Hand-over after the visit to a builder of coating and load-lock equipment

They need a convection Pirani vacuum gauge module: heated-wire sensor and electronics in one unit. It tells the controller when a foreline is pumped down and when a lock is safe to open. Volume is 3,000 a year.

**Measuring**
- Nitrogen and air, 1e-3 mbar to 1.2 bar absolute, always powered.
- Room at 10 to 35 °C, without resetting. Unpowered, it is baked with the line at 75 °C.
- Helium leakage below 1e-8 mbar·l/s. Internal volume at most 45 cm³, because small locks notice it.
- The lines shed flakes. None over 1.2 mm wide may reach the sensor.

**Fitting**
- ISO 2861 KF16 port. Their ports point up, so ours points down.
- Space over each port: 125 mm long, 50 mm wide, 105 mm high from the seal face, cable plug excluded. Keep the first 25 mm above the seal face free for the clamp.
- At most 400 g.
- Technicians steady themselves on it: 120 N sideways at the top, in line with the port.

**Electrical**
- Their cables end in an eight-contact RJ45 plug, which must carry everything. It gets pushed or snagged with 50 N.
- 12 to 24 V DC, 2 W at most.
- Analog signal for a 0 to 10 V input, and one changeover contact for 0.8 A at 24 V DC.
- Adjustment and status on one long side, without opening the unit. Dry indoor use.

**Cost**
Works cost about 130 euros, with tooling written off over three years.

**Maker**
A vacuum-instrument firm with a machine shop, precision welding, clean assembly, leak testing and electronics assembly. Regular suppliers cover castings, forgings, sheet metal, springs, rubber and plastics, extrusions, ceramics, sealed feedthroughs, plating, painting, labels and catalogue parts.

## Design

**What the range asks of the tube**

Near atmosphere, conduction through the gas no longer changes with pressure, so the signal must come from convection. That needs a level wire with room round it. Toward 1e-3 mbar radiation and the wire's ends take most of the heat, so the wire must be thin and long.

I take a bought gold-plated tungsten wire, 0.0127 mm thick and 20 ohms cold, with a 46 mm span. A bridge holds it at 28.7 ohms. At about 0.0044 per kelvin that is 100 K of rise, so it runs near 120 °C.

The envelope is 28.575 mm stock tube with a 1.2 mm wall, 74 mm long. Its bore holds 538 mm² × 66.8 mm = 36 cm³, and with the port the total is about 38 cm³. A 38.1 mm tube with the same wall and length would hold 67 cm³, over the limit of 45. A thinner tube leaves less room for the gas to circulate.

**Level tube, board above it**

Standing the tube upright on its port is simple to weld. But 25 mm for the clamp, 74 mm of tube and 17 mm of pins make 116 mm, against 105 allowed, and the wire would not be level. So the tube lies across the port.

The main board could lie beside the tube. The socket (13.5 mm), board (1.6), tube (28.6) and two case faces (4.4) add up to 48.1 mm of the 50, and solder tails take most of the rest. I put the board above the tube instead. The case becomes 110 × 64 × 41 mm, with its near side 31 mm from the seal face.

**A case that closes round a T**

The welded tube and port form a T, which cannot enter a closed extrusion from its end. The case therefore splits on the port's axis, and each half has half of a 12.9 mm opening round the 12.7 mm port.

Zinc die castings would suit the shape. But the two shells contain about 50 cm³: 135 g in aluminium, 335 g in zinc. Zinc would take the module from 340 g to about 540 g, and it needs two dies. One extrusion die gives both halves in 6063-T6, which serves the cost aim. Each section has a tongue on one wall and a groove on the other, so one half turned over fits its twin. Board slots and open screw ports come with the section. Sawing and milling do the rest.

The end plates are laser-cut 5052 aluminium, 1.9 mm thick. Eight No. 4 screws form their threads in the ports.

**A hand on top**

The 120 N acts 95 mm from the seal face. The port's weakest section is the flange neck, 12.7 mm outside and 10 mm inside, 89 mm below the hand. 120 × 89 / 124 mm³ gives 86 MPa; 304 yields at about 205.

Inside, the push turns the case about the tube until the port's opening stops it. The hand is 43 mm above the tube's axis and the opening 19.5 mm below, so the opening carries 120 × 43 / 19.5 = 265 N. The tube's supports carry 385 N between them. The 265 N tries to part the seam. The plates' screw slots are therefore 3.0 mm wide across the seam for a 2.9 mm screw, and the shanks hold the halves together.

Two moulded cradles in PBT-GF30 clip on the tube, with their feet trapped in milled seats. Gluing the tube in would make it hard to replace. Two phosphor-bronze springs earth it to the unpainted insides of the shells.

**Closing the vacuum**

An O-ring or epoxy at the header would add a joint that gas can permeate. The permanent wall is welded 304, with a turned Kovar header and five pins fused in glass. The header is a cup, whose thin wall keeps the rim weld's heat from the glass.

Port tube and flange have the same 1.6 mm wall at their joint, centred by a 0.5 mm step that the weld consumes. A drawn cup with nineteen 1 mm holes is pressed into the neck to stop flakes.

**Keeping the wire taut and the reading steady**

The wire grows about 0.02 mm when hot. A 0.2 mm spring-wire support pulls it with 0.07 N over 0.7 mm, so that growth costs about 3% of the pull. The far end hangs on a 0.5 mm support, steadied by an alumina spacer.

Room temperature changes the heat loss too. A nickel compensator is wound on a thin 304 sleeve round the wire, so it feels the wall that the wire heats. It is wound out and back, so that its field cancels.

**Two watts and one plug**

At atmosphere the wire takes about 0.13 W, which at 28.7 ohms is 67 mA. A series regulator would draw 67 mA × 24 V = 1.6 W for that alone. A step-down converter to 9 V would bring it to 0.6 W, plus its losses. The converter, bridge and fixed resistors aren't in the model yet.

The amplifier board stands across the tube's end, carried by a 5.9 mm post on the moulded PEI cover rather than by the glass-sealed pins. The trim board's fixed resistors stay with the tube, so a new tube brings its own; the trimmers are then set again.

The bought RJ45 socket has 1.5 A contacts. A soldered steel bracket and an M3 screw take the plug's force to the end plate and earth the board. Three trimmers and two lamps sit behind holes in the front shell.

**Putting it together**

1. Build wire, supports, sleeve and compensator on the header.
2. Weld port tube, flange and cap to the envelope, then the header. Leak test, and press in the screen.
3. Solder on the trim board, bond the cover, and clip on cradles and springs.
4. Solder socket, bracket, lamps, trimmers and amplifier board to the main board.
5. Lay the tube in the front shell. Lower the boards into their slot and slide them 7 mm onto the post and pins.
6. Close the back shell, fit the plates and set the trimmers.

**Check against the brief**

- Range 1e-3 mbar to 1.2 bar: to be tested.
- 10 to 35 °C without resetting: to be tested. I estimate drift of 0.3% at atmosphere, but about 2% near 1 mbar.
- Bake at 75 °C: to be tested; the parts are chosen for 85 °C.
- Leakage: to be tested. The listed borosilicate 3.3 expands less than Kovar, so the pin seals need a glass that matches it, such as 7052, and thermal cycling.
- Internal volume: met, about 38 cm³.
- Flakes: met, 1 mm holes against 1.2 mm.
- KF16 and RJ45: met. The flange is 30 mm across; supply, signal and changeover contact need seven of the eight contacts.
- Space: met, 113.6 mm of 125 over the screw heads, 41 mm of 50 wide, 95 mm of 105 high.
- Clamp room: met, 31 mm.
- Mass: met, 340 g calculated of 400, which leaves 60 g for the circuit parts.
- 120 N push: to be tested. The neck has margin, but the envelope's wall bends locally round the port. That stress must be worked out before release, and the wall thickened if it yields.
- 50 N on the plug: to be tested. If the bracket's soldered tags give, the board meets an end plate after 0.4 mm.
- Supply and power: 1.6 W by estimate, to be tested.
- Signal: about 0.4 to 5.6 V by estimate, to be tested.
- Changeover contact: to be tested. The relay is not modelled; it must be rated for at least 0.8 A at 24 V DC.
- Adjustment and status on one side: met.
- Cost: not costed. Parts, labour and tooling over 9,000 units have still to be added up against 130 euros. The shared die, stock tube, laser-cut flats and catalogue parts serve it.

Some limits remain. The case is unsealed. The hot wire can ignite flammable mixtures, and fluorine and mercury attack it. This stays open: the buyer must be asked whether the lines ever carry them. A broken wire means a new tube. The case must never be used as a wrench on the fitting.

design.py (build123d, millimetres) builds the pieces and their assembly, and ends with product, the parts list, where each made piece names the folder of its shop programs. Its other words: bodies: what moves as one, the first standing still; joins: how the copies of a body hold; joints: a tree, each at 0 in the pose drawn; holds_by: the pair that keeps a setting, or hand, or load; order: each copy with the way it comes from, and how far; show: about six seconds of the product at work; stands: false if it is held, hung or bolted down; mounted: what a wall, door or bench holds; in_place: wound, tied or threaded where it sits; yearly: how many are made in a year; spec: the ratings, loads, sizes and flows of such a product; harnesses: wires and cables with their ends, holds and runs, cut to length.

FILE: design.py
from math import cos, hypot, isclose, radians, sin, tan

from build123d import *


# Case
CASE_L, CASE_H, CASE_D, CORNER_R = 110, 64, 41, 3.2
PLATE_T = 1.9
SHELL_L = CASE_L - 2 * PLATE_T
RECESS_W, RECESS_DEEP = 54, 0.4
GROOVES, GROOVE_PITCH, GROOVE_W, GROOVE_DEEP = 6, 5.6, 2, 0.6
DIE_R = 0.4
FACE_WALL, SIDE_WALL = 2.2, 3
TONGUE_R, TONGUE_PLAY = 0.55, 0.15
RIB_W, RIB_H, SLOT_W, SLOT_Y = 1.4, 2, 2.2, 11
FLOOR = CASE_D / 2 - FACE_WALL  # from the seam to the inside of either face
OPENING_D = 12.9
SCREW_INSET, SCREW_D, HEAD_D, HEAD_H = 3.2, 2.9, 5.4, 1.8
SCREW_L, SCREW_CORE, BOSS_D, BOSS_SLIT = 9.5, 2.3, 5.6, 1.2
SCREW_SLOT = (3.4, 3)  # close across the seam, so that the shanks hold it shut
SCREW_GRID = (CASE_H - 2 * SCREW_INSET, CASE_D - 2 * SCREW_INSET, 2, 2)

# Port; the flange is ISO 2861 KF16
PORT_D, PORT_OUT, FLANGE_L = 12.7, 31, 18.5
KF_D, KF_RIM, KF_TAPER, KF_RECESS_D, KF_RECESS_DEEP = 30, 3, 15, 17.2, 2.5
KF_CONE = (KF_D - PORT_D) / 2 * tan(radians(KF_TAPER))
FLANGE_BORE, NECK_R, EDGE_BREAK = 9.5, 0.8, 0.2
PORT_WALL = 1.6
STEP_D, STEP_L, STEP_PLAY = 11, 0.5, 0.05  # centres flange and port tube; the weld melts through it
SCREEN_D, SCREEN_H, SCREEN_T, SCREEN_R, SCREEN_HOLE, SCREEN_PITCH = 10.08, 5, 0.38, 1.15, 1, 1.65
SCREEN_HOLES = [place.position for ring, count in enumerate((1, 6, 12)) for place in PolarLocations(ring * SCREEN_PITCH, count)]
SCREEN_SEAT_D, SCREEN_SEAT_DEEP = 10, 15  # from the seal face

# Sensor tube
TUBE_Y, TUBE_END = -SLOT_Y, 33  # its axis, between the spare board slots, and the x of its header end
TUBE_D, TUBE_WALL, TUBE_L, TUBE_HOLE = 28.575, 1.2, 74, 12.8  # 1 1/8 in tube
TUBE_BORE = TUBE_D - 2 * TUBE_WALL
PORT_L = CASE_H / 2 + PORT_OUT - FLANGE_L + TUBE_Y  # from the tube's axis to the weld
SEAT_D, SEAT_DEEP = 27.2, 1.2
CAP_D, CAP_T = 27.1, 1.21
HEADER_D, HEADER_RIM_D, HEADER_L, HEADER_T, HEADER_CUP_D, LEDGE_D = 22.5, 27.15, 6, 3, 21, 18
HEADER_X = TUBE_END - HEADER_L
PIN_D, PIN_L, PIN_CIRCLE, PIN_HOLE = 1, 28, 12, 1.3
PIN_OUT = 17  # long, so that they follow the sockets by 0.3 within their spring
PIN_ANGLES = {n: 60 * n for n in range(1, 6)}  # the empty sixth place is the key
PINS = {n: (PIN_CIRCLE / 2 * cos(radians(a)), PIN_CIRCLE / 2 * sin(radians(a))) for n, a in PIN_ANGLES.items()}
SEAL_D, BEAD_PLAY, DOWEL_DEEP = 3, 0.05, 1
SLEEVE_T, SLEEVE_L, SLEEVE_SLIT, LEG_L, LEG_LAP, LEG_ARC = 0.3, 43, 4, 17, 3, 40  # slit and arc in degrees
LEG_ANGLES = (60, 180, 300)
SLEEVE_X = HEADER_X + LEG_LAP - LEG_L - SLEEVE_L
SPACER_T, SPACER_INSET, SPACER_VENT, SPACER_HOLE = 1.5, 1.6, 7, 0.7
LUG_W, LUG_H, LUG_R, LUG_PLAY = 3, 0.5, 0.2, 0.1
COIL_WIRE, COIL_TURNS, COIL_PITCH, COIL_INSET, COIL_PINS = 0.15, 40, 0.95, 4, (2, 4)  # turns and pitch of the doubled wire
COIL_R = HEADER_D / 2 + SLEEVE_T + COIL_WIRE / 2
COIL_L = (COIL_TURNS + 1 / 3) * COIL_PITCH + COIL_WIRE
WIRE_D = 0.1
WIRE_LAP, WIRE_SPAN = 2, 46
SHORT_D, SHORT_L, LONG_D, SUPPORT_R, SUPPORT_GAP = 0.2, 7, 0.5, 1.25, 2
LONG_L = SHORT_L + WIRE_LAP + WIRE_SPAN
SUPPORT_X = HEADER_X - SUPPORT_GAP
TRIM_D, TRIM_T, TRIM_GAP = 20, 1, 1
COVER_BORE, COVER_ROOM, COVER_WALL, COVER_SKIRT, COVER_L, COVER_HOLE, COVER_R, DRAFT = 28.9, 26.8, 1.3, 5, 11.5, 1.8, 0.4, 1
POST_D, POST_L, POST_LEAD, POST_HOLE = 5.9, 7, 0.8, 6

# Cradles and ground springs, which clip on the envelope
CRADLE_X, CRADLE_T, CRADLE_WALL, CRADLE_WRAP, CRADLE_TIP_R, CRADLE_R = 24, 4.5, 2.2, 240, 1, 0.3  # wrap in degrees
FOOT_W, KEY_W, KEY_H = 6, 2, 1
CRADLE_SEAT_W, CRADLE_SEAT_H = 4.8, 1.2  # milled across the spare board slot, true to the seam
LEAF_X, LEAF_T, LEAF_W, LEAF_WRAP, LEAF_GRIP = 14, 0.38, 8, 210, 0.1
LEAF_ANGLE, LEAF_R, LEAF_TAIL, PRELOAD = 30, 1.2, 2, 0.6

# Boards
BOARD_T, BOARD_R = 1.6, 1
MAIN_L, MAIN_W, MAIN_Y = 105.4, 36, SLOT_Y - BOARD_T / 2
TAIL_HOLE, PEG_HOLE, SHIELD_HOLE, TAG_HOLE, TRIMMER_HOLE, LAMP_HOLE = 0.9, 3.25, 1.6, 2, 0.8, 0.9
AMP_X, AMP_W, AMP_BELOW = 46, 30, 12
AMP_ABOVE = MAIN_Y - TUBE_Y
FINGER_W, FINGER_L, FINGER_R, FINGERS, FINGER_SLOT = 3, 3, 0.5, (-8, 0, 8), (4.1, 1.9)
SOCKET_D, SOCKET_L, SOCKET_COLLAR, SOCKET_HOLE, SOCKET_PINS = 1.9, 5.5, 0.5, 2, (1, 2, 3, 5)

# Front panel
TRIMMERS = {"vacuum": 30, "atmosphere": 18, "setpoint": -6}  # x of each screw
LAMPS = {"red": 6, "green": -16}
PANEL_UP, PANEL_ROW, PANEL_HOLE = 8.8, 10.7, 4.6  # axes over the main board; pins from its middle
PANEL_HOLES = [(x, MAIN_Y + BOARD_T + PANEL_UP) for x in (*TRIMMERS.values(), *LAMPS.values())]
LEAD_PITCH, LEAD_D, LEAD_L = 2.54, 0.5, 3
LAMP_HOLDER, LAMP_NECK, LAMP_OUT = (4.6, 11, 5), 3.8, 3
TRIMMER_BODY, TRIMMER_OFFSET, WORM_D, WORM_L = (4.8, 10, 9.5), 1.15, 1.5, 8
LEGEND_L, LEGEND_W, LEGEND_T, LEGEND_R = 105, 53, 0.25, 2

# Shielded RJ45 socket, flush with its plate; the mouth is IEC 60603-7
JACK_W, JACK_H, JACK_L, JACK_PLAY, WINDOW_R = 16.5, 13.5, 15.75, 0.25, 0.4
JACK_Y, JACK_DROP = MAIN_Y + BOARD_T + JACK_H / 2, 6.5  # its middle; the drop is from the seam toward the front
MOUTH, LATCH_STEP, LATCH_SLOT = (11.9, 6.85), (6.2, 8.4), (4.1, 9.9)  # width, and height over the mouth's floor
MOUTH_FLOOR, MOUTH_DEEP, LATCH_LIP, CONTACT_PITCH = 2.6, 13, 1.3, 1.016
TAIL_ROWS, PEG_ROW, PEG_SPAN, SHIELD_ROW, SHIELD_SPAN = (8, 9.78), 5.46, 12.7, 8.89, 16.26  # rows from the face
JACK_TAILS = [(TAIL_ROWS[n % 2], (n - 3.5) * CONTACT_PITCH) for n in range(8)]

# The screw beside the socket holds the main board by a bracket, and earths it to the case
EARTH_RISE, EARTH_D = 8.5, 3  # from the seam toward the back
EARTH_L, EARTH_HOLE = 6, 3.4
BRACKET_T, BRACKET_R, BRACKET_RIM, CHEEK_X, CHEEK_L = 1.21, 0.8, 4.5, 6, 11
TAG_W, TAG_ROWS = 1.4, (4.5, 9.5)
NUT_D, NUT_H, NUT_SHANK_D, NUT_SHANK_L = 6.3, 1.5, 4.2, 0.9

UP = (Align.CENTER, Align.CENTER, Align.MIN)
DOWN = (Align.CENTER, Align.CENTER, Align.MAX)


def shell_section():
    """One die gives both shells: a tongue on one wall, a groove on the other, a board slot for either way up."""
    with BuildSketch() as section:
        RectangleRounded(CASE_H, CASE_D, CORNER_R)
        Rectangle(CASE_H - 2 * SIDE_WALL, 2 * FLOOR, mode=Mode.SUBTRACT)
        with Locations((0, -CASE_D / 2)):
            Rectangle(RECESS_W, 2 * RECESS_DEEP, mode=Mode.SUBTRACT)
        with GridLocations(CASE_H, GROOVE_PITCH, 2, GROOVES):
            RectangleRounded(2 * GROOVE_DEEP, GROOVE_W, DIE_R, mode=Mode.SUBTRACT)
        for side in (-1, 1):
            with Locations((side * SCREW_GRID[0] / 2, -SCREW_GRID[1] / 2)):
                Circle(BOSS_D / 2)
                Circle(SCREW_CORE / 2, mode=Mode.SUBTRACT)
                Rectangle(BOSS_SLIT, BOSS_D, rotation=side * 45, align=(Align.CENTER, Align.MIN), mode=Mode.SUBTRACT)
            with Locations((side * SLOT_Y, RIB_H - FLOOR)), GridLocations(SLOT_W + RIB_W, 0, 2, 1):
                RectangleRounded(RIB_W, RIB_H + 2 * DIE_R, DIE_R, align=(Align.CENTER, Align.MAX))
        split(bisect_by=Plane.XZ)
        fillet([v for v in section.vertices().group_by(Axis.Y)[-1] if abs(v.X) > CASE_H / 2 - DIE_R], DIE_R)
        fillet([v for v in section.vertices() if isclose(v.Y, -FLOOR)
                or isclose(hypot(abs(v.X) - SCREW_GRID[0] / 2, v.Y + SCREW_GRID[1] / 2), BOSS_D / 2)], DIE_R)
        with Locations(((CASE_H - SIDE_WALL) / 2, 0)):
            Circle(TONGUE_R)
        with Locations((-(CASE_H - SIDE_WALL) / 2, 0)):
            Circle(TONGUE_R + TONGUE_PLAY, mode=Mode.SUBTRACT)
    return section.sketch


def make_shell(port_side, holes=()):
    with BuildPart() as shell:
        with BuildSketch(Plane.YZ):
            add(shell_section())
        extrude(amount=SHELL_L / 2, both=True)
        with BuildSketch(Plane.ZX):
            Circle(OPENING_D / 2)
        extrude(amount=port_side * CASE_H / 2, mode=Mode.SUBTRACT)
        with Locations((0, port_side * SLOT_Y, CRADLE_SEAT_H - FLOOR)), GridLocations(2 * CRADLE_X, 0, 2, 1):
            Box(CRADLE_SEAT_W, SLOT_W + 3 * RIB_W, RIB_H, align=UP, mode=Mode.SUBTRACT)
        if holes:
            with Locations(*holes):
                Hole(PANEL_HOLE / 2)
    return shell.part


def make_front_shell():
    return make_shell(-1, PANEL_HOLES)


def make_back_shell():
    return make_shell(1)


def make_blank_plate():
    with BuildPart() as plate:
        with BuildSketch():
            RectangleRounded(CASE_H, CASE_D, CORNER_R)
            with GridLocations(*SCREW_GRID):
                SlotOverall(*SCREW_SLOT, mode=Mode.SUBTRACT)
        extrude(amount=PLATE_T)
    return plate.part


def make_connector_plate():
    with BuildPart() as plate:
        add(make_blank_plate())
        with BuildSketch():
            with Locations((JACK_Y, -JACK_DROP)):
                RectangleRounded(JACK_H + 2 * JACK_PLAY, JACK_W + 2 * JACK_PLAY, WINDOW_R)
            with Locations((JACK_Y, EARTH_RISE)):
                Circle(EARTH_HOLE / 2)
        extrude(amount=PLATE_T, mode=Mode.SUBTRACT)
    return plate.part


def make_legend():
    with BuildPart() as legend:
        with BuildSketch():
            RectangleRounded(LEGEND_L, LEGEND_W, LEGEND_R)
            with Locations(*PANEL_HOLES):
                Circle(PANEL_HOLE / 2, mode=Mode.SUBTRACT)
        extrude(amount=LEGEND_T)
    return legend.part


def make_earth_bracket():
    """The web lies on the connector plate at z = 0, round the screw's axis; the cheek's two tags are soldered in the main board."""
    with BuildPart() as bracket:
        with BuildLine(Plane.XZ):
            FilletPolyline((-BRACKET_RIM, -BRACKET_T / 2), (CHEEK_X, -BRACKET_T / 2), (CHEEK_X, -CHEEK_L), radius=BRACKET_R + BRACKET_T / 2)
        with BuildSketch(Plane.YZ.offset(-BRACKET_RIM)), Locations((BRACKET_RIM, 0)):
            Rectangle(BRACKET_RIM + JACK_H / 2, BRACKET_T, align=Align.MAX)
        sweep()
        with BuildSketch(Plane.XZ.offset(JACK_H / 2)), Locations(*[(CHEEK_X, -row) for row in TAG_ROWS]):
            Rectangle(BRACKET_T, TAG_W)
        extrude(amount=LEAD_L)
        Hole(NUT_SHANK_D / 2)
    return bracket.part


def make_cradle():
    """It snaps on the envelope. Each foot stands in a shell's seat and keys into its slot, so the shut case keeps it from opening."""
    with BuildPart() as cradle:
        with BuildSketch() as outline:
            Circle(TUBE_D / 2 + CRADLE_WALL)
            Rectangle(FOOT_W, 2 * (FLOOR - CRADLE_SEAT_H))
            fillet(outline.vertices().filter_by_position(Axis.X, -FOOT_W, FOOT_W), CRADLE_R)
            RectangleRounded(KEY_W, 2 * (FLOOR - CRADLE_SEAT_H + KEY_H), CRADLE_R)
            Circle(TUBE_D / 2, mode=Mode.SUBTRACT)
            Polygon((0, 0), *[Vector(TUBE_D, 0).rotate(Axis.Z, a) for a in (CRADLE_WRAP / 2, 180, -CRADLE_WRAP / 2)],
                    align=None, mode=Mode.SUBTRACT)
            fillet(outline.vertices().sort_by(Axis.X)[:4], CRADLE_TIP_R)
        extrude(amount=CRADLE_T / 2)
        draft(cradle.faces().filter_by(Plane.XY, reverse=True), Plane.XY, DRAFT)
        mirror(about=Plane.XY)
    return cradle.part


def leaf_line():
    """The middle of the ground spring's strip: a bow round the envelope, and at each end a knee, a wing, a crown and a tail."""
    bend, slope = LEAF_R + LEAF_T / 2, radians(LEAF_ANGLE)
    wing_top = FLOOR + PRELOAD - LEAF_T / 2 - bend * (1 - cos(slope))
    with BuildLine() as line:
        bow = CenterArc((0, 0), (TUBE_D + LEAF_T) / 2 - LEAF_GRIP, 180 - LEAF_WRAP / 2, LEAF_WRAP)
        knee = JernArc(bow @ 0, -(bow % 0), bend, LEAF_WRAP / 2 - 90 + LEAF_ANGLE)
        wing = PolarLine(knee @ 1, (wing_top - (knee @ 1).Y) / sin(slope), LEAF_ANGLE)
        crown = JernArc(wing @ 1, wing % 1, bend, -2 * LEAF_ANGLE)
        tail = PolarLine(crown @ 1, LEAF_TAIL, -LEAF_ANGLE)
        mirror([knee, wing, crown, tail], Plane.XZ)
    return line.wire()


def make_ground_spring():
    """As formed: the bare insides of the shells press each wing in with about 3 N, and its knee on the envelope."""
    path = leaf_line()
    with BuildPart() as spring:
        with BuildSketch(Plane(path @ 0, x_dir=(0, 0, 1), z_dir=path % 0)):
            Rectangle(LEAF_W, LEAF_T)
        sweep(path=path)
    return spring.part


def make_flange():
    """KF16 flange with its weld neck; the seal face is z = 0."""
    with BuildPart() as flange:
        with BuildSketch(Plane.XZ) as half:
            Polygon((0, 0), (KF_D / 2, 0), (KF_D / 2, KF_RIM), (PORT_D / 2, KF_RIM + KF_CONE),
                    (PORT_D / 2, FLANGE_L), (0, FLANGE_L), align=None)
            fillet(half.vertices().group_by(Axis.Y)[2], NECK_R)
        revolve(axis=Axis.Z)
        with Locations(Plane.YX):
            CounterBoreHole(FLANGE_BORE / 2, KF_RECESS_D / 2, KF_RECESS_DEEP)
            Hole(SCREEN_SEAT_D / 2, SCREEN_SEAT_DEEP)
        rims = flange.edges().filter_by(GeomType.CIRCLE).group_by(Axis.Z)
        chamfer([*rims[0], rims[1].sort_by(SortBy.RADIUS)[0], rims[-1].sort_by(SortBy.RADIUS)[-1]], EDGE_BREAK)
        with Locations((0, 0, FLANGE_L)):
            Hole(STEP_D / 2, STEP_L)
    return flange.part


def make_screen():
    """A pierced cup, pressed deep into the flange's neck after the last weld."""
    with BuildPart() as screen:
        Cylinder(SCREEN_D / 2, SCREEN_H, align=UP)
        fillet(screen.edges().sort_by(Axis.Z)[0], SCREEN_R)
        offset(amount=-SCREEN_T, openings=screen.faces().sort_by(Axis.Z)[-1])
        with Locations(*SCREEN_HOLES):
            Hole(SCREEN_HOLE / 2)
    return screen.part


def make_port_tube():
    """Its upper end passes through the envelope's wall, and is coped flush with the bore."""
    with BuildPart() as port:
        Cylinder(PORT_D / 2, PORT_L, align=UP)
        Cylinder((STEP_D - STEP_PLAY) / 2, STEP_L, align=DOWN)
        Hole(PORT_D / 2 - PORT_WALL)
        with Locations((0, 0, PORT_L)):
            Cylinder(TUBE_BORE / 2, TUBE_D, rotation=(0, 90, 0), mode=Mode.SUBTRACT)
    return port.part


def make_envelope():
    """The port's axis crosses at z = 0; each end has a seat, for cap and header."""
    with BuildPart() as envelope:
        with BuildSketch(Plane.XY.offset(TUBE_END)):
            Circle(TUBE_D / 2)
            Circle(TUBE_BORE / 2, mode=Mode.SUBTRACT)
        extrude(amount=-TUBE_L)
        with Locations((0, 0, TUBE_END), (0, 0, TUBE_END - TUBE_L)):
            Cylinder(SEAT_D / 2, 2 * SEAT_DEEP, mode=Mode.SUBTRACT)
        with BuildSketch(Plane.YZ):
            Circle(TUBE_HOLE / 2)
        extrude(amount=-TUBE_D, mode=Mode.SUBTRACT)
    return envelope.part


def make_end_cap():
    with BuildPart() as cap:
        Cylinder(CAP_D / 2, CAP_T, align=UP)
    return cap.part


def make_header():
    """A cup, whose thin wall keeps the heat of the rim weld from the glass. The trim board lies on its ledge."""
    with BuildPart() as header:
        Cylinder(HEADER_D / 2, HEADER_L, align=UP)
        with Locations((0, 0, HEADER_L)):
            Cylinder(HEADER_RIM_D / 2, SEAT_DEEP, align=DOWN)
            CounterBoreHole(LEDGE_D / 2, HEADER_CUP_D / 2, HEADER_L - HEADER_T - TRIM_GAP, HEADER_L - HEADER_T)
        chamfer(header.edges().sort_by(Axis.Z)[0], EDGE_BREAK)
        with Locations(*PINS.values()):
            Hole(SEAL_D / 2)
        with Locations((PIN_CIRCLE / 2, 0, HEADER_T)):  # for the weld fixture's dowel, which clocks the pins to the port
            Hole(SEAL_D / 2, DOWEL_DEEP)
    return header.part


def make_pin():
    with BuildPart() as pin:
        Cylinder(PIN_D / 2, PIN_L, align=DOWN)
        chamfer(pin.edges().filter_by(GeomType.CIRCLE), EDGE_BREAK)
    return pin.part


def make_glass_seal():
    """As fused: the bead goes in loose and flows to fill its hole."""
    with BuildPart() as seal:
        Cylinder(SEAL_D / 2, HEADER_T, align=UP)
        Hole(PIN_D / 2)
    return seal.part


def make_sleeve():
    """The wall that the sensor wire heats and the compensator feels. Gas and the welder reach in between its three legs."""
    with BuildPart() as sleeve:
        for middle, arc, length in ((180, 360 - SLEEVE_SLIT, SLEEVE_L), *[(a, LEG_ARC, SLEEVE_L + LEG_L) for a in LEG_ANGLES]):
            with BuildSketch(Plane.XZ.rotated((0, 0, middle - arc / 2))), Locations((HEADER_D / 2, 0)):
                Rectangle(SLEEVE_T, length, align=Align.MIN)
            revolve(axis=Axis.Z, revolution_arc=arc)
        with Locations((0, 0, SPACER_INSET + SPACER_T / 2)), PolarLocations(HEADER_D / 2, len(LEG_ANGLES), LEG_ANGLES[0]):
            Box(2 * LUG_H, LUG_W + 2 * LUG_PLAY, SPACER_T + 2 * LUG_PLAY, mode=Mode.SUBTRACT)
    return sleeve.part


def make_spacer():
    """Its lugs snap into the sleeve's far end, and the winding binds it there. It steadies the long support."""
    with BuildPart() as spacer:
        with BuildSketch() as outline:
            Circle(HEADER_D / 2)
            with PolarLocations(HEADER_D / 2, len(LEG_ANGLES), LEG_ANGLES[0]):
                Rectangle(2 * LUG_H, LUG_W)
            fillet(outline.vertices(Select.LAST), LUG_R)
        extrude(amount=SPACER_T)
        Hole(SPACER_VENT / 2)
        with PolarLocations(support_radii(LONG_D)[0], 1, PIN_ANGLES[2]):
            Hole(SPACER_HOLE / 2)
    return spacer.part


def make_compensator():
    """The room of one open layer of doubled wire, 32 ohms: the current runs out and back, so the turns' fields cancel."""
    with BuildPart() as coil:
        Cylinder(COIL_R + COIL_WIRE / 2, COIL_L, align=UP)
        Hole(COIL_R - COIL_WIRE / 2)
    return coil.part


def support_radii(d):
    """How far from the tube's axis a support of this wire laps its pin, and the sensor wire."""
    return (PIN_CIRCLE - PIN_D - d) / 2, (WIRE_D + d) / 2


def make_support(d, length):
    root, tip = support_radii(d)
    with BuildPart() as support:
        with BuildLine(Plane.XZ):
            FilletPolyline((root, 0), (root, -length), (tip, -length), (tip, -length - SUPPORT_R - WIRE_LAP), radius=SUPPORT_R)
        with BuildSketch(), Locations((root, 0)):
            Circle(d / 2)
        sweep()
    return support.part


def make_short_support():
    """The sensor wire's spring: 0.07 N over 0.7 of stroke."""
    return make_support(SHORT_D, SHORT_L)


def make_long_support():
    return make_support(LONG_D, LONG_L)


def make_trim_board():
    with BuildPart() as board:
        Cylinder(TRIM_D / 2, TRIM_T, align=UP)
        with Locations(*PINS.values()):
            Hole(PIN_HOLE / 2)
    return board.part


def make_trim_cover():
    """The tube's plug body: its post carries the amplifier board, so that the glass-sealed pins don't. The rim is z = 0."""
    top = COVER_SKIRT + COVER_L - COVER_WALL
    rooms = ((COVER_BORE, 0, COVER_SKIRT, DRAFT), (COVER_ROOM, 0, top, DRAFT), (POST_D - 2 * COVER_WALL, top, POST_L, DRAFT / 2))
    with BuildPart() as cover:
        for wall, mode in ((COVER_WALL, Mode.ADD), (0, Mode.SUBTRACT)):
            for d, z, height, lean in rooms:
                with Locations((0, 0, z)):
                    Cone(d / 2 + wall, d / 2 + wall - (height + wall) * tan(radians(lean)), height + wall, align=UP, mode=mode)
        fillet(cover.edges().filter_by(GeomType.CIRCLE).filter_by_position(Axis.Z, COVER_WALL, top + POST_L), COVER_R)
        chamfer(cover.edges().sort_by(Axis.Z)[-1], POST_LEAD)
        with Locations(*PINS.values()):
            Hole(COVER_HOLE / 2)
    return cover.part


def make_amplifier_board():
    with BuildPart() as board:
        with BuildSketch() as outline:
            with Locations((AMP_ABOVE, 0)):
                RectangleRounded(AMP_ABOVE + AMP_BELOW, AMP_W, BOARD_R, align=(Align.MAX, Align.CENTER))
            with Locations(*[(AMP_ABOVE, y) for y in FINGERS]):
                Rectangle(2 * FINGER_L, FINGER_W)
            fillet([v for v in outline.vertices() if abs(v.Y) < FINGERS[-1] + FINGER_W], FINGER_R)
        extrude(amount=BOARD_T)
        with Locations(*PINS.values()):
            Hole(SOCKET_HOLE / 2)
        Hole(POST_HOLE / 2)
    return board.part


def make_main_board():
    with BuildPart() as board:
        with BuildSketch():
            RectangleRounded(MAIN_L, MAIN_W, BOARD_R)
            with Locations(*[(AMP_X + BOARD_T / 2, y) for y in FINGERS]):
                SlotOverall(*FINGER_SLOT, rotation=90, mode=Mode.SUBTRACT)
        extrude(amount=BOARD_T)
        with Locations((-CASE_L / 2, JACK_DROP)):
            with Locations(*JACK_TAILS):
                Hole(TAIL_HOLE / 2)
            for row, span, d in ((PEG_ROW, PEG_SPAN, PEG_HOLE), (SHIELD_ROW, SHIELD_SPAN, SHIELD_HOLE)):
                with Locations((row, 0)), GridLocations(0, span, 1, 2):
                    Hole(d / 2)
        with Locations(*[(row - SHELL_L / 2, -EARTH_RISE - CHEEK_X) for row in TAG_ROWS]):
            Hole(TAG_HOLE / 2)
        with Locations(*[(x + TRIMMER_OFFSET, PANEL_ROW) for x in TRIMMERS.values()]), GridLocations(0, LEAD_PITCH, 1, 3):
            Hole(TRIMMER_HOLE / 2)
        with Locations(*[(x, PANEL_ROW) for x in LAMPS.values()]), GridLocations(LEAD_PITCH, 0, 2, 1):
            Hole(LAMP_HOLE / 2)
    return board.part


# Bought parts

def make_sensor_wire():
    with BuildPart() as wire:
        Cylinder(WIRE_D / 2, WIRE_SPAN + 2 * WIRE_LAP, align=DOWN)
    return wire.part


def make_pan_screw(d, length):
    with BuildPart() as screw:
        Cylinder(HEAD_D / 2, HEAD_H, align=UP)
        fillet(screw.edges().sort_by(Axis.Z)[-1], 1.5)
        Cylinder(d / 2, length, align=DOWN)
        chamfer(screw.edges().sort_by(Axis.Z)[0], 0.5)
        with BuildSketch(Plane.XZ, Plane.YZ):
            Polygon((-0.4, 0.2), (0.4, 0.2), (1.4, HEAD_H), (-1.4, HEAD_H), align=None)
        extrude(amount=0.3, both=True, mode=Mode.SUBTRACT)
    return screw.part


def make_case_screw():
    return make_pan_screw(SCREW_D, SCREW_L)


def make_earth_screw():
    return make_pan_screw(EARTH_D, EARTH_L)


def make_clinch_nut():
    with BuildPart() as nut:
        Cylinder(NUT_D / 2, NUT_H, align=UP)
        Cylinder(NUT_SHANK_D / 2, NUT_SHANK_L, align=DOWN)
        Hole(EARTH_D / 2)
    return nut.part


def make_rj45_socket():
    """Right-angle socket, its latch away from the board; the face is z = 0, and the legs point to -y."""
    floor, standing = (0, MOUTH_FLOOR - JACK_H / 2), (Align.CENTER, Align.MIN)
    with BuildPart() as jack:
        Box(JACK_W, JACK_H, JACK_L, align=DOWN)
        with BuildSketch(), Locations(floor):
            for size in (MOUTH, LATCH_STEP, LATCH_SLOT):
                Rectangle(*size, align=standing)
        extrude(amount=-MOUTH_DEEP, mode=Mode.SUBTRACT)
        with BuildSketch(Plane.XY.offset(-LATCH_LIP)), Locations(floor):  # the plug's latch catches behind the lip
            Rectangle(LATCH_STEP[0], LATCH_SLOT[1], align=standing)
        extrude(amount=LATCH_LIP - MOUTH_DEEP, mode=Mode.SUBTRACT)
        with Locations((*floor, -2)), GridLocations(CONTACT_PITCH, 0, len(JACK_TAILS), 1):
            Box(0.45, 0.3, 9, rotation=(20, 0, 0), align=(Align.CENTER, Align.MAX, Align.MAX))
        with BuildSketch(Plane.XZ.offset(JACK_H / 2)):
            with Locations(*[(-along, -row) for row, along in JACK_TAILS]):
                Circle(LEAD_D / 2)
            with Locations((0, -PEG_ROW)), GridLocations(PEG_SPAN, 0, 2, 1):
                Circle(1.55)
            with Locations((0, -SHIELD_ROW)), GridLocations(SHIELD_SPAN, 0, 2, 1):
                Rectangle(JACK_W - SHIELD_SPAN, 1.2)
        extrude(amount=LEAD_L)
    return jack.part


def make_pin_socket():
    with BuildPart() as socket:
        Cylinder(SOCKET_D / 2, SOCKET_L, align=UP)
        Cylinder(1.25, SOCKET_COLLAR, align=DOWN)
        Hole(PIN_D / 2)
    return socket.part


def make_trimmer():
    """The screw's axis is z, and the legs point to -y."""
    with BuildPart() as trimmer:
        with Locations((TRIMMER_OFFSET, TRIMMER_BODY[1] / 2 - PANEL_UP)):
            Box(*TRIMMER_BODY)
        with Locations((0, 0, -TRIMMER_BODY[2] / 2)):
            Hole(WORM_D / 2 + 0.02, WORM_L)
        with BuildSketch(Plane.XZ.offset(PANEL_UP)), Locations((TRIMMER_OFFSET, 0)), GridLocations(0, LEAD_PITCH, 1, 3):
            Circle(LEAD_D / 2)
        extrude(amount=LEAD_L)
    return trimmer.part


def make_trimmer_screw():
    with BuildPart() as screw:
        Cylinder(WORM_D / 2, WORM_L, align=UP)
        Cylinder(1.1, 1.5, align=DOWN)
        with Locations(screw.faces().sort_by(Axis.Z)[0]):
            Box(3, 0.6, 1.5, mode=Mode.SUBTRACT)
    return screw.part


def make_lamp():
    """A 3 mm LED that shines along -z, in a holder that stands on the board; the legs point to -y."""
    with BuildPart() as lamp:
        with Locations((0, 0, -LAMP_NECK)):
            Cylinder(1.5, LAMP_OUT, align=DOWN)
        fillet(lamp.edges().sort_by(Axis.Z)[0], 1.4)
        with Locations((0, -PANEL_UP, -LAMP_NECK)):
            Box(*LAMP_HOLDER, align=(Align.CENTER, Align.MIN, Align.MIN))
        with BuildSketch(Plane.XZ.offset(PANEL_UP)), GridLocations(LEAD_PITCH, 0, 2, 1):
            Rectangle(LEAD_D, LEAD_D)
        extrude(amount=LEAD_L)
    return lamp.part


MIDDLE = Location((0, 0, CASE_D / 2))
AXIS = MIDDLE * Location((0, TUBE_Y, 0))


def on_plate(rise, depth=0):
    """A place in the socket's line, so far from the seam and in from the connector plate's face; its z points outward."""
    return MIDDLE * Plane((depth - CASE_L / 2, JACK_Y, rise), x_dir=(0, 0, 1), z_dir=(-1, 0, 0)).location


def on_tube(x, at=(0, 0), turn=0):
    """A place on the sensor tube, its z along the tube's axis."""
    return AXIS * Plane.YZ.location * Rot(0, 0, turn) * Location((*at, x))


def on_port(depth):
    """A place on the port's axis, so far in from the seal face."""
    return MIDDLE * Location((0, depth - CASE_H / 2 - PORT_OUT, 0), (-90, 0, 0))


def on_panel(x, forward=0):
    """A place behind a hole of the front panel."""
    return MIDDLE * Location((x, MAIN_Y + BOARD_T + PANEL_UP, -PANEL_ROW - forward))


if __name__ == "__main__":
    screw, cradle, spring = make_case_screw(), make_cradle(), make_ground_spring()
    pin, seal, socket, lamp = make_pin(), make_glass_seal(), make_pin_socket(), make_lamp()
    trimmer, worm = make_trimmer(), make_trimmer_screw()
    ends = [MIDDLE * Rot(0, 0, a) * Plane.YZ.offset(CASE_L / 2).location for a in (180, 0)]
    assembly = Compound(children=[
        MIDDLE * make_front_shell(),  # Front shell-1
        MIDDLE * Rot(180, 0, 0) * make_back_shell(),  # Back shell-1
        MIDDLE * Plane.YZ.offset(-CASE_L / 2).location * make_connector_plate(),  # Connector plate-1
        MIDDLE * Plane.YZ.offset(SHELL_L / 2).location * make_blank_plate(),  # Blank plate-1
        *[end * corner * screw for end in ends for corner in GridLocations(*SCREW_GRID)],  # Case screw
        Location((0, 0, RECESS_DEEP - LEGEND_T)) * make_legend(),  # Legend-1
        *[on_tube(x) * cradle for x in (-CRADLE_X, CRADLE_X)],  # Cradle
        *[on_tube(x) * spring for x in (-LEAF_X, LEAF_X)],  # Ground spring
        on_port(0) * make_flange(),  # Flange-1
        on_port(SCREEN_SEAT_DEEP) * Rot(X=180) * make_screen(),  # Screen-1
        on_port(FLANGE_L) * make_port_tube(),  # Port tube-1
        on_tube(0) * make_envelope(),  # Envelope-1
        on_tube(TUBE_END - TUBE_L + SEAT_DEEP - CAP_T) * make_end_cap(),  # End cap-1
        on_tube(HEADER_X) * make_header(),  # Header-1
        *[on_tube(HEADER_X, at) * seal for at in PINS.values()],  # Glass seal
        *[on_tube(TUBE_END + PIN_OUT, at) * pin for at in PINS.values()],  # Pin
        on_tube(SLEEVE_X) * make_sleeve(),  # Sleeve-1
        on_tube(SLEEVE_X + SPACER_INSET) * make_spacer(),  # Spacer-1
        on_tube(SLEEVE_X + COIL_INSET) * make_compensator(),  # Compensator-1
        on_tube(SUPPORT_X, turn=PIN_ANGLES[1]) * make_short_support(),  # Short support-1
        on_tube(SUPPORT_X, turn=PIN_ANGLES[2]) * make_long_support(),  # Long support-1
        on_tube(SUPPORT_X - SHORT_L - SUPPORT_R) * make_sensor_wire(),  # Sensor wire-1
        on_tube(HEADER_X + HEADER_T + TRIM_GAP) * make_trim_board(),  # Trim board-1
        on_tube(TUBE_END - COVER_SKIRT) * make_trim_cover(),  # Trim cover-1
        on_tube(AMP_X) * make_amplifier_board(),  # Amplifier board-1
        *[on_tube(AMP_X, PINS[n]) * socket for n in SOCKET_PINS],  # Pin socket
        MIDDLE * Location((0, MAIN_Y, 0), (-90, 0, 0)) * make_main_board(),  # Main board-1
        on_plate(-JACK_DROP) * make_rj45_socket(),  # RJ45 socket-1
        on_plate(EARTH_RISE, PLATE_T) * make_earth_bracket(),  # Earth bracket-1
        on_plate(EARTH_RISE, PLATE_T + BRACKET_T) * Rot(X=180) * make_clinch_nut(),  # Clinch nut-1
        on_plate(EARTH_RISE) * make_earth_screw(),  # Earth screw-1
        *[on_panel(x) * trimmer for x in TRIMMERS.values()],  # Trimmer
        *[on_panel(x, TRIMMER_BODY[2] / 2) * worm for x in TRIMMERS.values()],  # Trimmer screw
        on_panel(LAMPS["red"]) * lamp,  # Red lamp-1
        on_panel(LAMPS["green"]) * lamp,  # Green lamp-1
    ])


def copies(name, last, first=1):
    return [f"{name}-{n}" for n in range(first, last + 1)]


def put(names, way, travel):
    return {"put": names, "from": way, "travel": travel}


def coil_lead(n):
    """The wire from one end of the compensator, in between two legs of the sleeve, to pin n."""
    def place(radius, x):
        return on_tube(x, (radius, 0), PIN_ANGLES[n]).position
    return {"name": f"Compensator lead {n}", "after": "Long support-1",
            "ends": {"coil": {"on": "Compensator-1", "by": "weld", "out": RIGHT, "at": place(COIL_R, SLEEVE_X + COIL_INSET + COIL_L)},
                     "pin": {"on": f"Pin-{n}", "by": "weld", "out": place(1, 0) - place(0, 0),
                             "at": place((PIN_CIRCLE + PIN_D) / 2, SUPPORT_X - WIRE_LAP)}},
            "runs": [["coil", 13, "pin"]],
            "wires": [[f"PIN{n}", "coil.1", "pin.1", "AWG34 PTFE brown", 0.07]]}


LEFT, RIGHT, PORTWARD, AWAY, BELOW, ABOVE = [-1, 0, 0], [1, 0, 0], [0, -1, 0], [0, 1, 0], [0, 0, -1], [0, 0, 1]
BLUE, STAINLESS, KOVAR = "#0f4f93 paint", "stainless steel 304", "nickel alloy Kovar"
MADE = {
    "Front shell": ("aluminium 6063-T6", BLUE), "Back shell": ("aluminium 6063-T6", BLUE),
    "Connector plate": ("aluminium 5052-H32", "aluminium"), "Blank plate": ("aluminium 5052-H32", "aluminium"),
    "Legend": ("polyester film", "#0f4f93 plastic"),
    "Cradle": ("PBT-GF30", "black plastic"), "Ground spring": ("phosphor bronze", "tin"), "Earth bracket": ("steel DC01", "tin"),
    **{name: (STAINLESS, "stainless steel") for name in ("Flange", "Screen", "Port tube", "Envelope", "End cap", "Sleeve")},
    **{name: ("stainless spring steel 301", "stainless steel") for name in ("Short support", "Long support")},
    "Header": (KOVAR, KOVAR), "Pin": (KOVAR, "gold"),
    "Glass seal": ("borosilicate glass 3.3", "clear"),
    "Spacer": ("ceramic Al2O3", "white ceramic"), "Trim cover": ("PEI", "blue plastic"),
    "Compensator": ("nickel alloy 200", "brown plastic"),  # the wire comes covered with polyimide
    **{name: ("FR4", "green plastic") for name in ("Trim board", "Amplifier board", "Main board")},
}
pieces = {name: {"folder": name.lower().replace(" ", "_"), "material": material, "finish": finish}
          for name, (material, finish) in MADE.items()}
pieces["Ground spring"]["flexible"] = pieces["Compensator"]["flexible"] = True
TRIMMER = "25-turn cermet trimmer 10k, 3/8 in, side adjust"

product = {
    "name": "Convection Pirani vacuum gauge module, KF16",
    "yearly": 3000,
    "pieces": {
        **pieces,
        "Sensor wire": {"bought": "gold-plated tungsten sensor wire 0.0127 mm, 20 ohm, 0.15 W", "material": "tungsten", "finish": "gold"},
        "Case screw": {"bought": "pan head tapping screw No. 4 x 3/8, cross recess No. 1", "material": "steel", "finish": "zinc steel",
                       "threads": [{"male": True, "d": SCREW_D, "pitch": -1.06, "from": [0, 0, 0], "to": [0, 0, -SCREW_L]}]},
        "Earth screw": {"bought": "low pan head screw M3 x 6, cross recess No. 1, with locking patch", "material": "steel", "finish": "zinc steel",
                        "threads": [{"male": True, "d": EARTH_D, "pitch": 0.5, "from": [0, 0, 0], "to": [0, 0, -EARTH_L]}]},
        "Clinch nut": {"bought": "CLINCH M3"},
        "RJ45 socket": {"bought": "RJ45 socket 8P8C, shielded, right angle, 1.5 A", "finish": "black plastic", "grams": 4},
        "Pin socket": {"bought": "sprung pin receptacle for 1 mm pins", "material": "brass", "finish": "gold"},
        "Trimmer": {"bought": TRIMMER, "finish": "blue plastic", "grams": 0.8},
        "Trimmer screw": {"bought": TRIMMER, "material": "brass", "finish": "brass"},
        "Red lamp": {"bought": "red LED, 3 mm, in a right-angle holder", "finish": "red plastic", "grams": 0.2},
        "Green lamp": {"bought": "green LED, 3 mm, in a right-angle holder", "finish": "green plastic", "grams": 0.2},
    },
    "bodies": {"gauge": [], **{name: [f"Trimmer screw-{n}"] for n, name in enumerate(TRIMMERS, 1)}},
    "joins": [
        # TIG welds of the vacuum wall, fused right through so that they leave no crevice
        *[[name, "Envelope-1", "weld"] for name in ("End cap-1", "Port tube-1", "Header-1")],
        ["Flange-1", "Port tube-1", "weld"],
        ["Screen-1", "Flange-1", "press"],
        *[[f"Glass seal-{n}", other, "weld"] for n in PINS for other in ("Header-1", f"Pin-{n}")],
        # laser spot welds; the short support is held sprung for the last one, and keeps the wire taut
        ["Short support-1", "Pin-1", "weld"], ["Sleeve-1", "Header-1", "weld"], ["Long support-1", "Pin-2", "weld"],
        ["Sensor wire-1", "Long support-1", "weld"], ["Sensor wire-1", "Short support-1", "weld"],
        ["Spacer-1", "Sleeve-1", "snap"],
        ["Compensator-1", "Sleeve-1", "glue"],  # wound on taut, without varnish; baked polyimide tacks its loop and ends
        *[[name, "Trim board-1", "solder"] for name in copies("Pin", 5)],
        *[[name, "Amplifier board-1", "solder"] for name in copies("Pin socket", 4)],
        *[[name, "Main board-1", "solder"] for name in
          ("Amplifier board-1", "RJ45 socket-1", "Earth bracket-1", "Red lamp-1", "Green lamp-1", *copies("Trimmer", 3))],
        ["Clinch nut-1", "Earth bracket-1", "press"],
        *[[name, "Envelope-1", "snap"] for name in (*copies("Cradle", 2), *copies("Ground spring", 2))],
        ["Trim cover-1", "Envelope-1", "glue"],  # epoxy for 150 C
        ["Legend-1", "Front shell-1", "glue"],  # adhesive backing
    ],
    # a clutch slips at each end of the 25 turns, so the screws have no stop
    "joints": [{"name": name, "type": "hinge", "on": "gauge", "moves": name, "at": on_panel(x).position, "axis": ABOVE,
                "holds_by": [f"Trimmer screw-{n}", f"Trimmer-{n}"]} for n, (name, x) in enumerate(TRIMMERS.items(), 1)],
    "order": [
        {"group": "element", "steps": [
            {"put": ["Header-1"]},
            put(copies("Glass seal", 5), RIGHT, 10),
            put(copies("Pin", 5), RIGHT, 30),
            put(["Short support-1"], LEFT, 10),
            {"group": "coil", "steps": [{"put": ["Sleeve-1"]}, put(["Spacer-1"], LEFT, 10), {"put": ["Compensator-1"], "in_place": "wound"}]},
            put(["@coil"], LEFT, 25),
            put(["Long support-1"], LEFT, 60),
            put(["Sensor wire-1"], LEFT, 60)]},
        {"group": "tube", "steps": [
            {"put": ["Envelope-1"]},
            put(["Port tube-1"], PORTWARD, 10),
            put(["Flange-1"], PORTWARD, 10),
            put(["End cap-1"], LEFT, 10),
            put(["@element"], RIGHT, 80),
            put(["Screen-1"], PORTWARD, 15),
            put(["Trim board-1"], RIGHT, 25),
            put(["Trim cover-1"], RIGHT, 25),
            put(copies("Cradle", 2), AWAY, 25),
            put(copies("Ground spring", 2), PORTWARD, 35)]},
        {"group": "chassis", "steps": [
            {"put": ["Main board-1"]},
            put(["RJ45 socket-1", "Red lamp-1", "Green lamp-1"], AWAY, 10),
            {"group": "bracket", "steps": [{"put": ["Earth bracket-1"]}, put(["Clinch nut-1"], RIGHT, 15)]},
            put(["@bracket"], AWAY, 10),
            *[put([f"Trimmer-{n}", f"Trimmer screw-{n}"], AWAY, 10) for n in (1, 2, 3)],
            {"group": "amplifier", "steps": [{"put": ["Amplifier board-1"]}, put(copies("Pin socket", 4), LEFT, 10)]},
            put(["@amplifier"], PORTWARD, 10)]},
        {"put": ["Front shell-1"]},
        put(["Legend-1"], BELOW, 10),
        put(["@tube"], ABOVE, 40),
        {"put": ["@chassis"], "path": [[7, 0, 0], [0, 0, 45]]},  # it slides along its slot onto the post, then the pins
        put(["Back shell-1"], ABOVE, 25),
        put(["Connector plate-1"], LEFT, 10),
        put(copies("Case screw", 4), LEFT, 15),
        put(["Earth screw-1"], LEFT, 10),
        put(["Blank plate-1"], RIGHT, 10),
        put(copies("Case screw", 8, 5), RIGHT, 15),
    ],
    "harnesses": [coil_lead(n) for n in COIL_PINS],
    "show": [{"light": True, "seconds": 1.5}, *[{"move": {name: 360}, "seconds": 1.5} for name in TRIMMERS]],
    "stands": False, "mounted": ["Flange-1"],  # in use it is clamped on, port down and tube level
    "spec": {
        "size": [CASE_L + 2 * HEAD_H, CASE_H + PORT_OUT, CASE_D], "grams": 340,
        "mates": [["Flange-1", "KF16 flange", on_port(0).position, PORTWARD], ["RJ45 socket-1", "RJ45", on_plate(-JACK_DROP).position, LEFT]],
        "vacuum": ["Flange-1", "Port tube-1", "Envelope-1", "End cap-1", "Header-1", *copies("Glass seal", 5), *copies("Pin", 5)],
        "wetted": ["Screen-1", "Sleeve-1", "Spacer-1", "Compensator-1", "Short support-1", "Long support-1", "Sensor wire-1"],
        "meets": ["N2", "air"], "mbar": 1e-4, "bar": 1.33, "bake_c": 85, "range_c": [0, 40],  # pressures are absolute
        "volts": 24, "watts": 1.6, "ip": 20, "hot": {"Sensor wire-1": 120},  # 11.5 to 26.5 V DC
        # the tube is a dead end: gas goes in as far as the wire, and leaves by the same port
        "flows": [{"of": "nitrogen", "bar": 1, "in": on_port(KF_RIM).position, "out": on_tube(0, (-5, 0)).position}],
        "loads": [{"in": "Envelope-1", "bar": 1.33},
                  {"on": "Back shell-1", "newtons": 150, "way": BELOW, "at": [0, RECESS_W / 2, CASE_D]}],  # a hand on the mounted case
    },
}
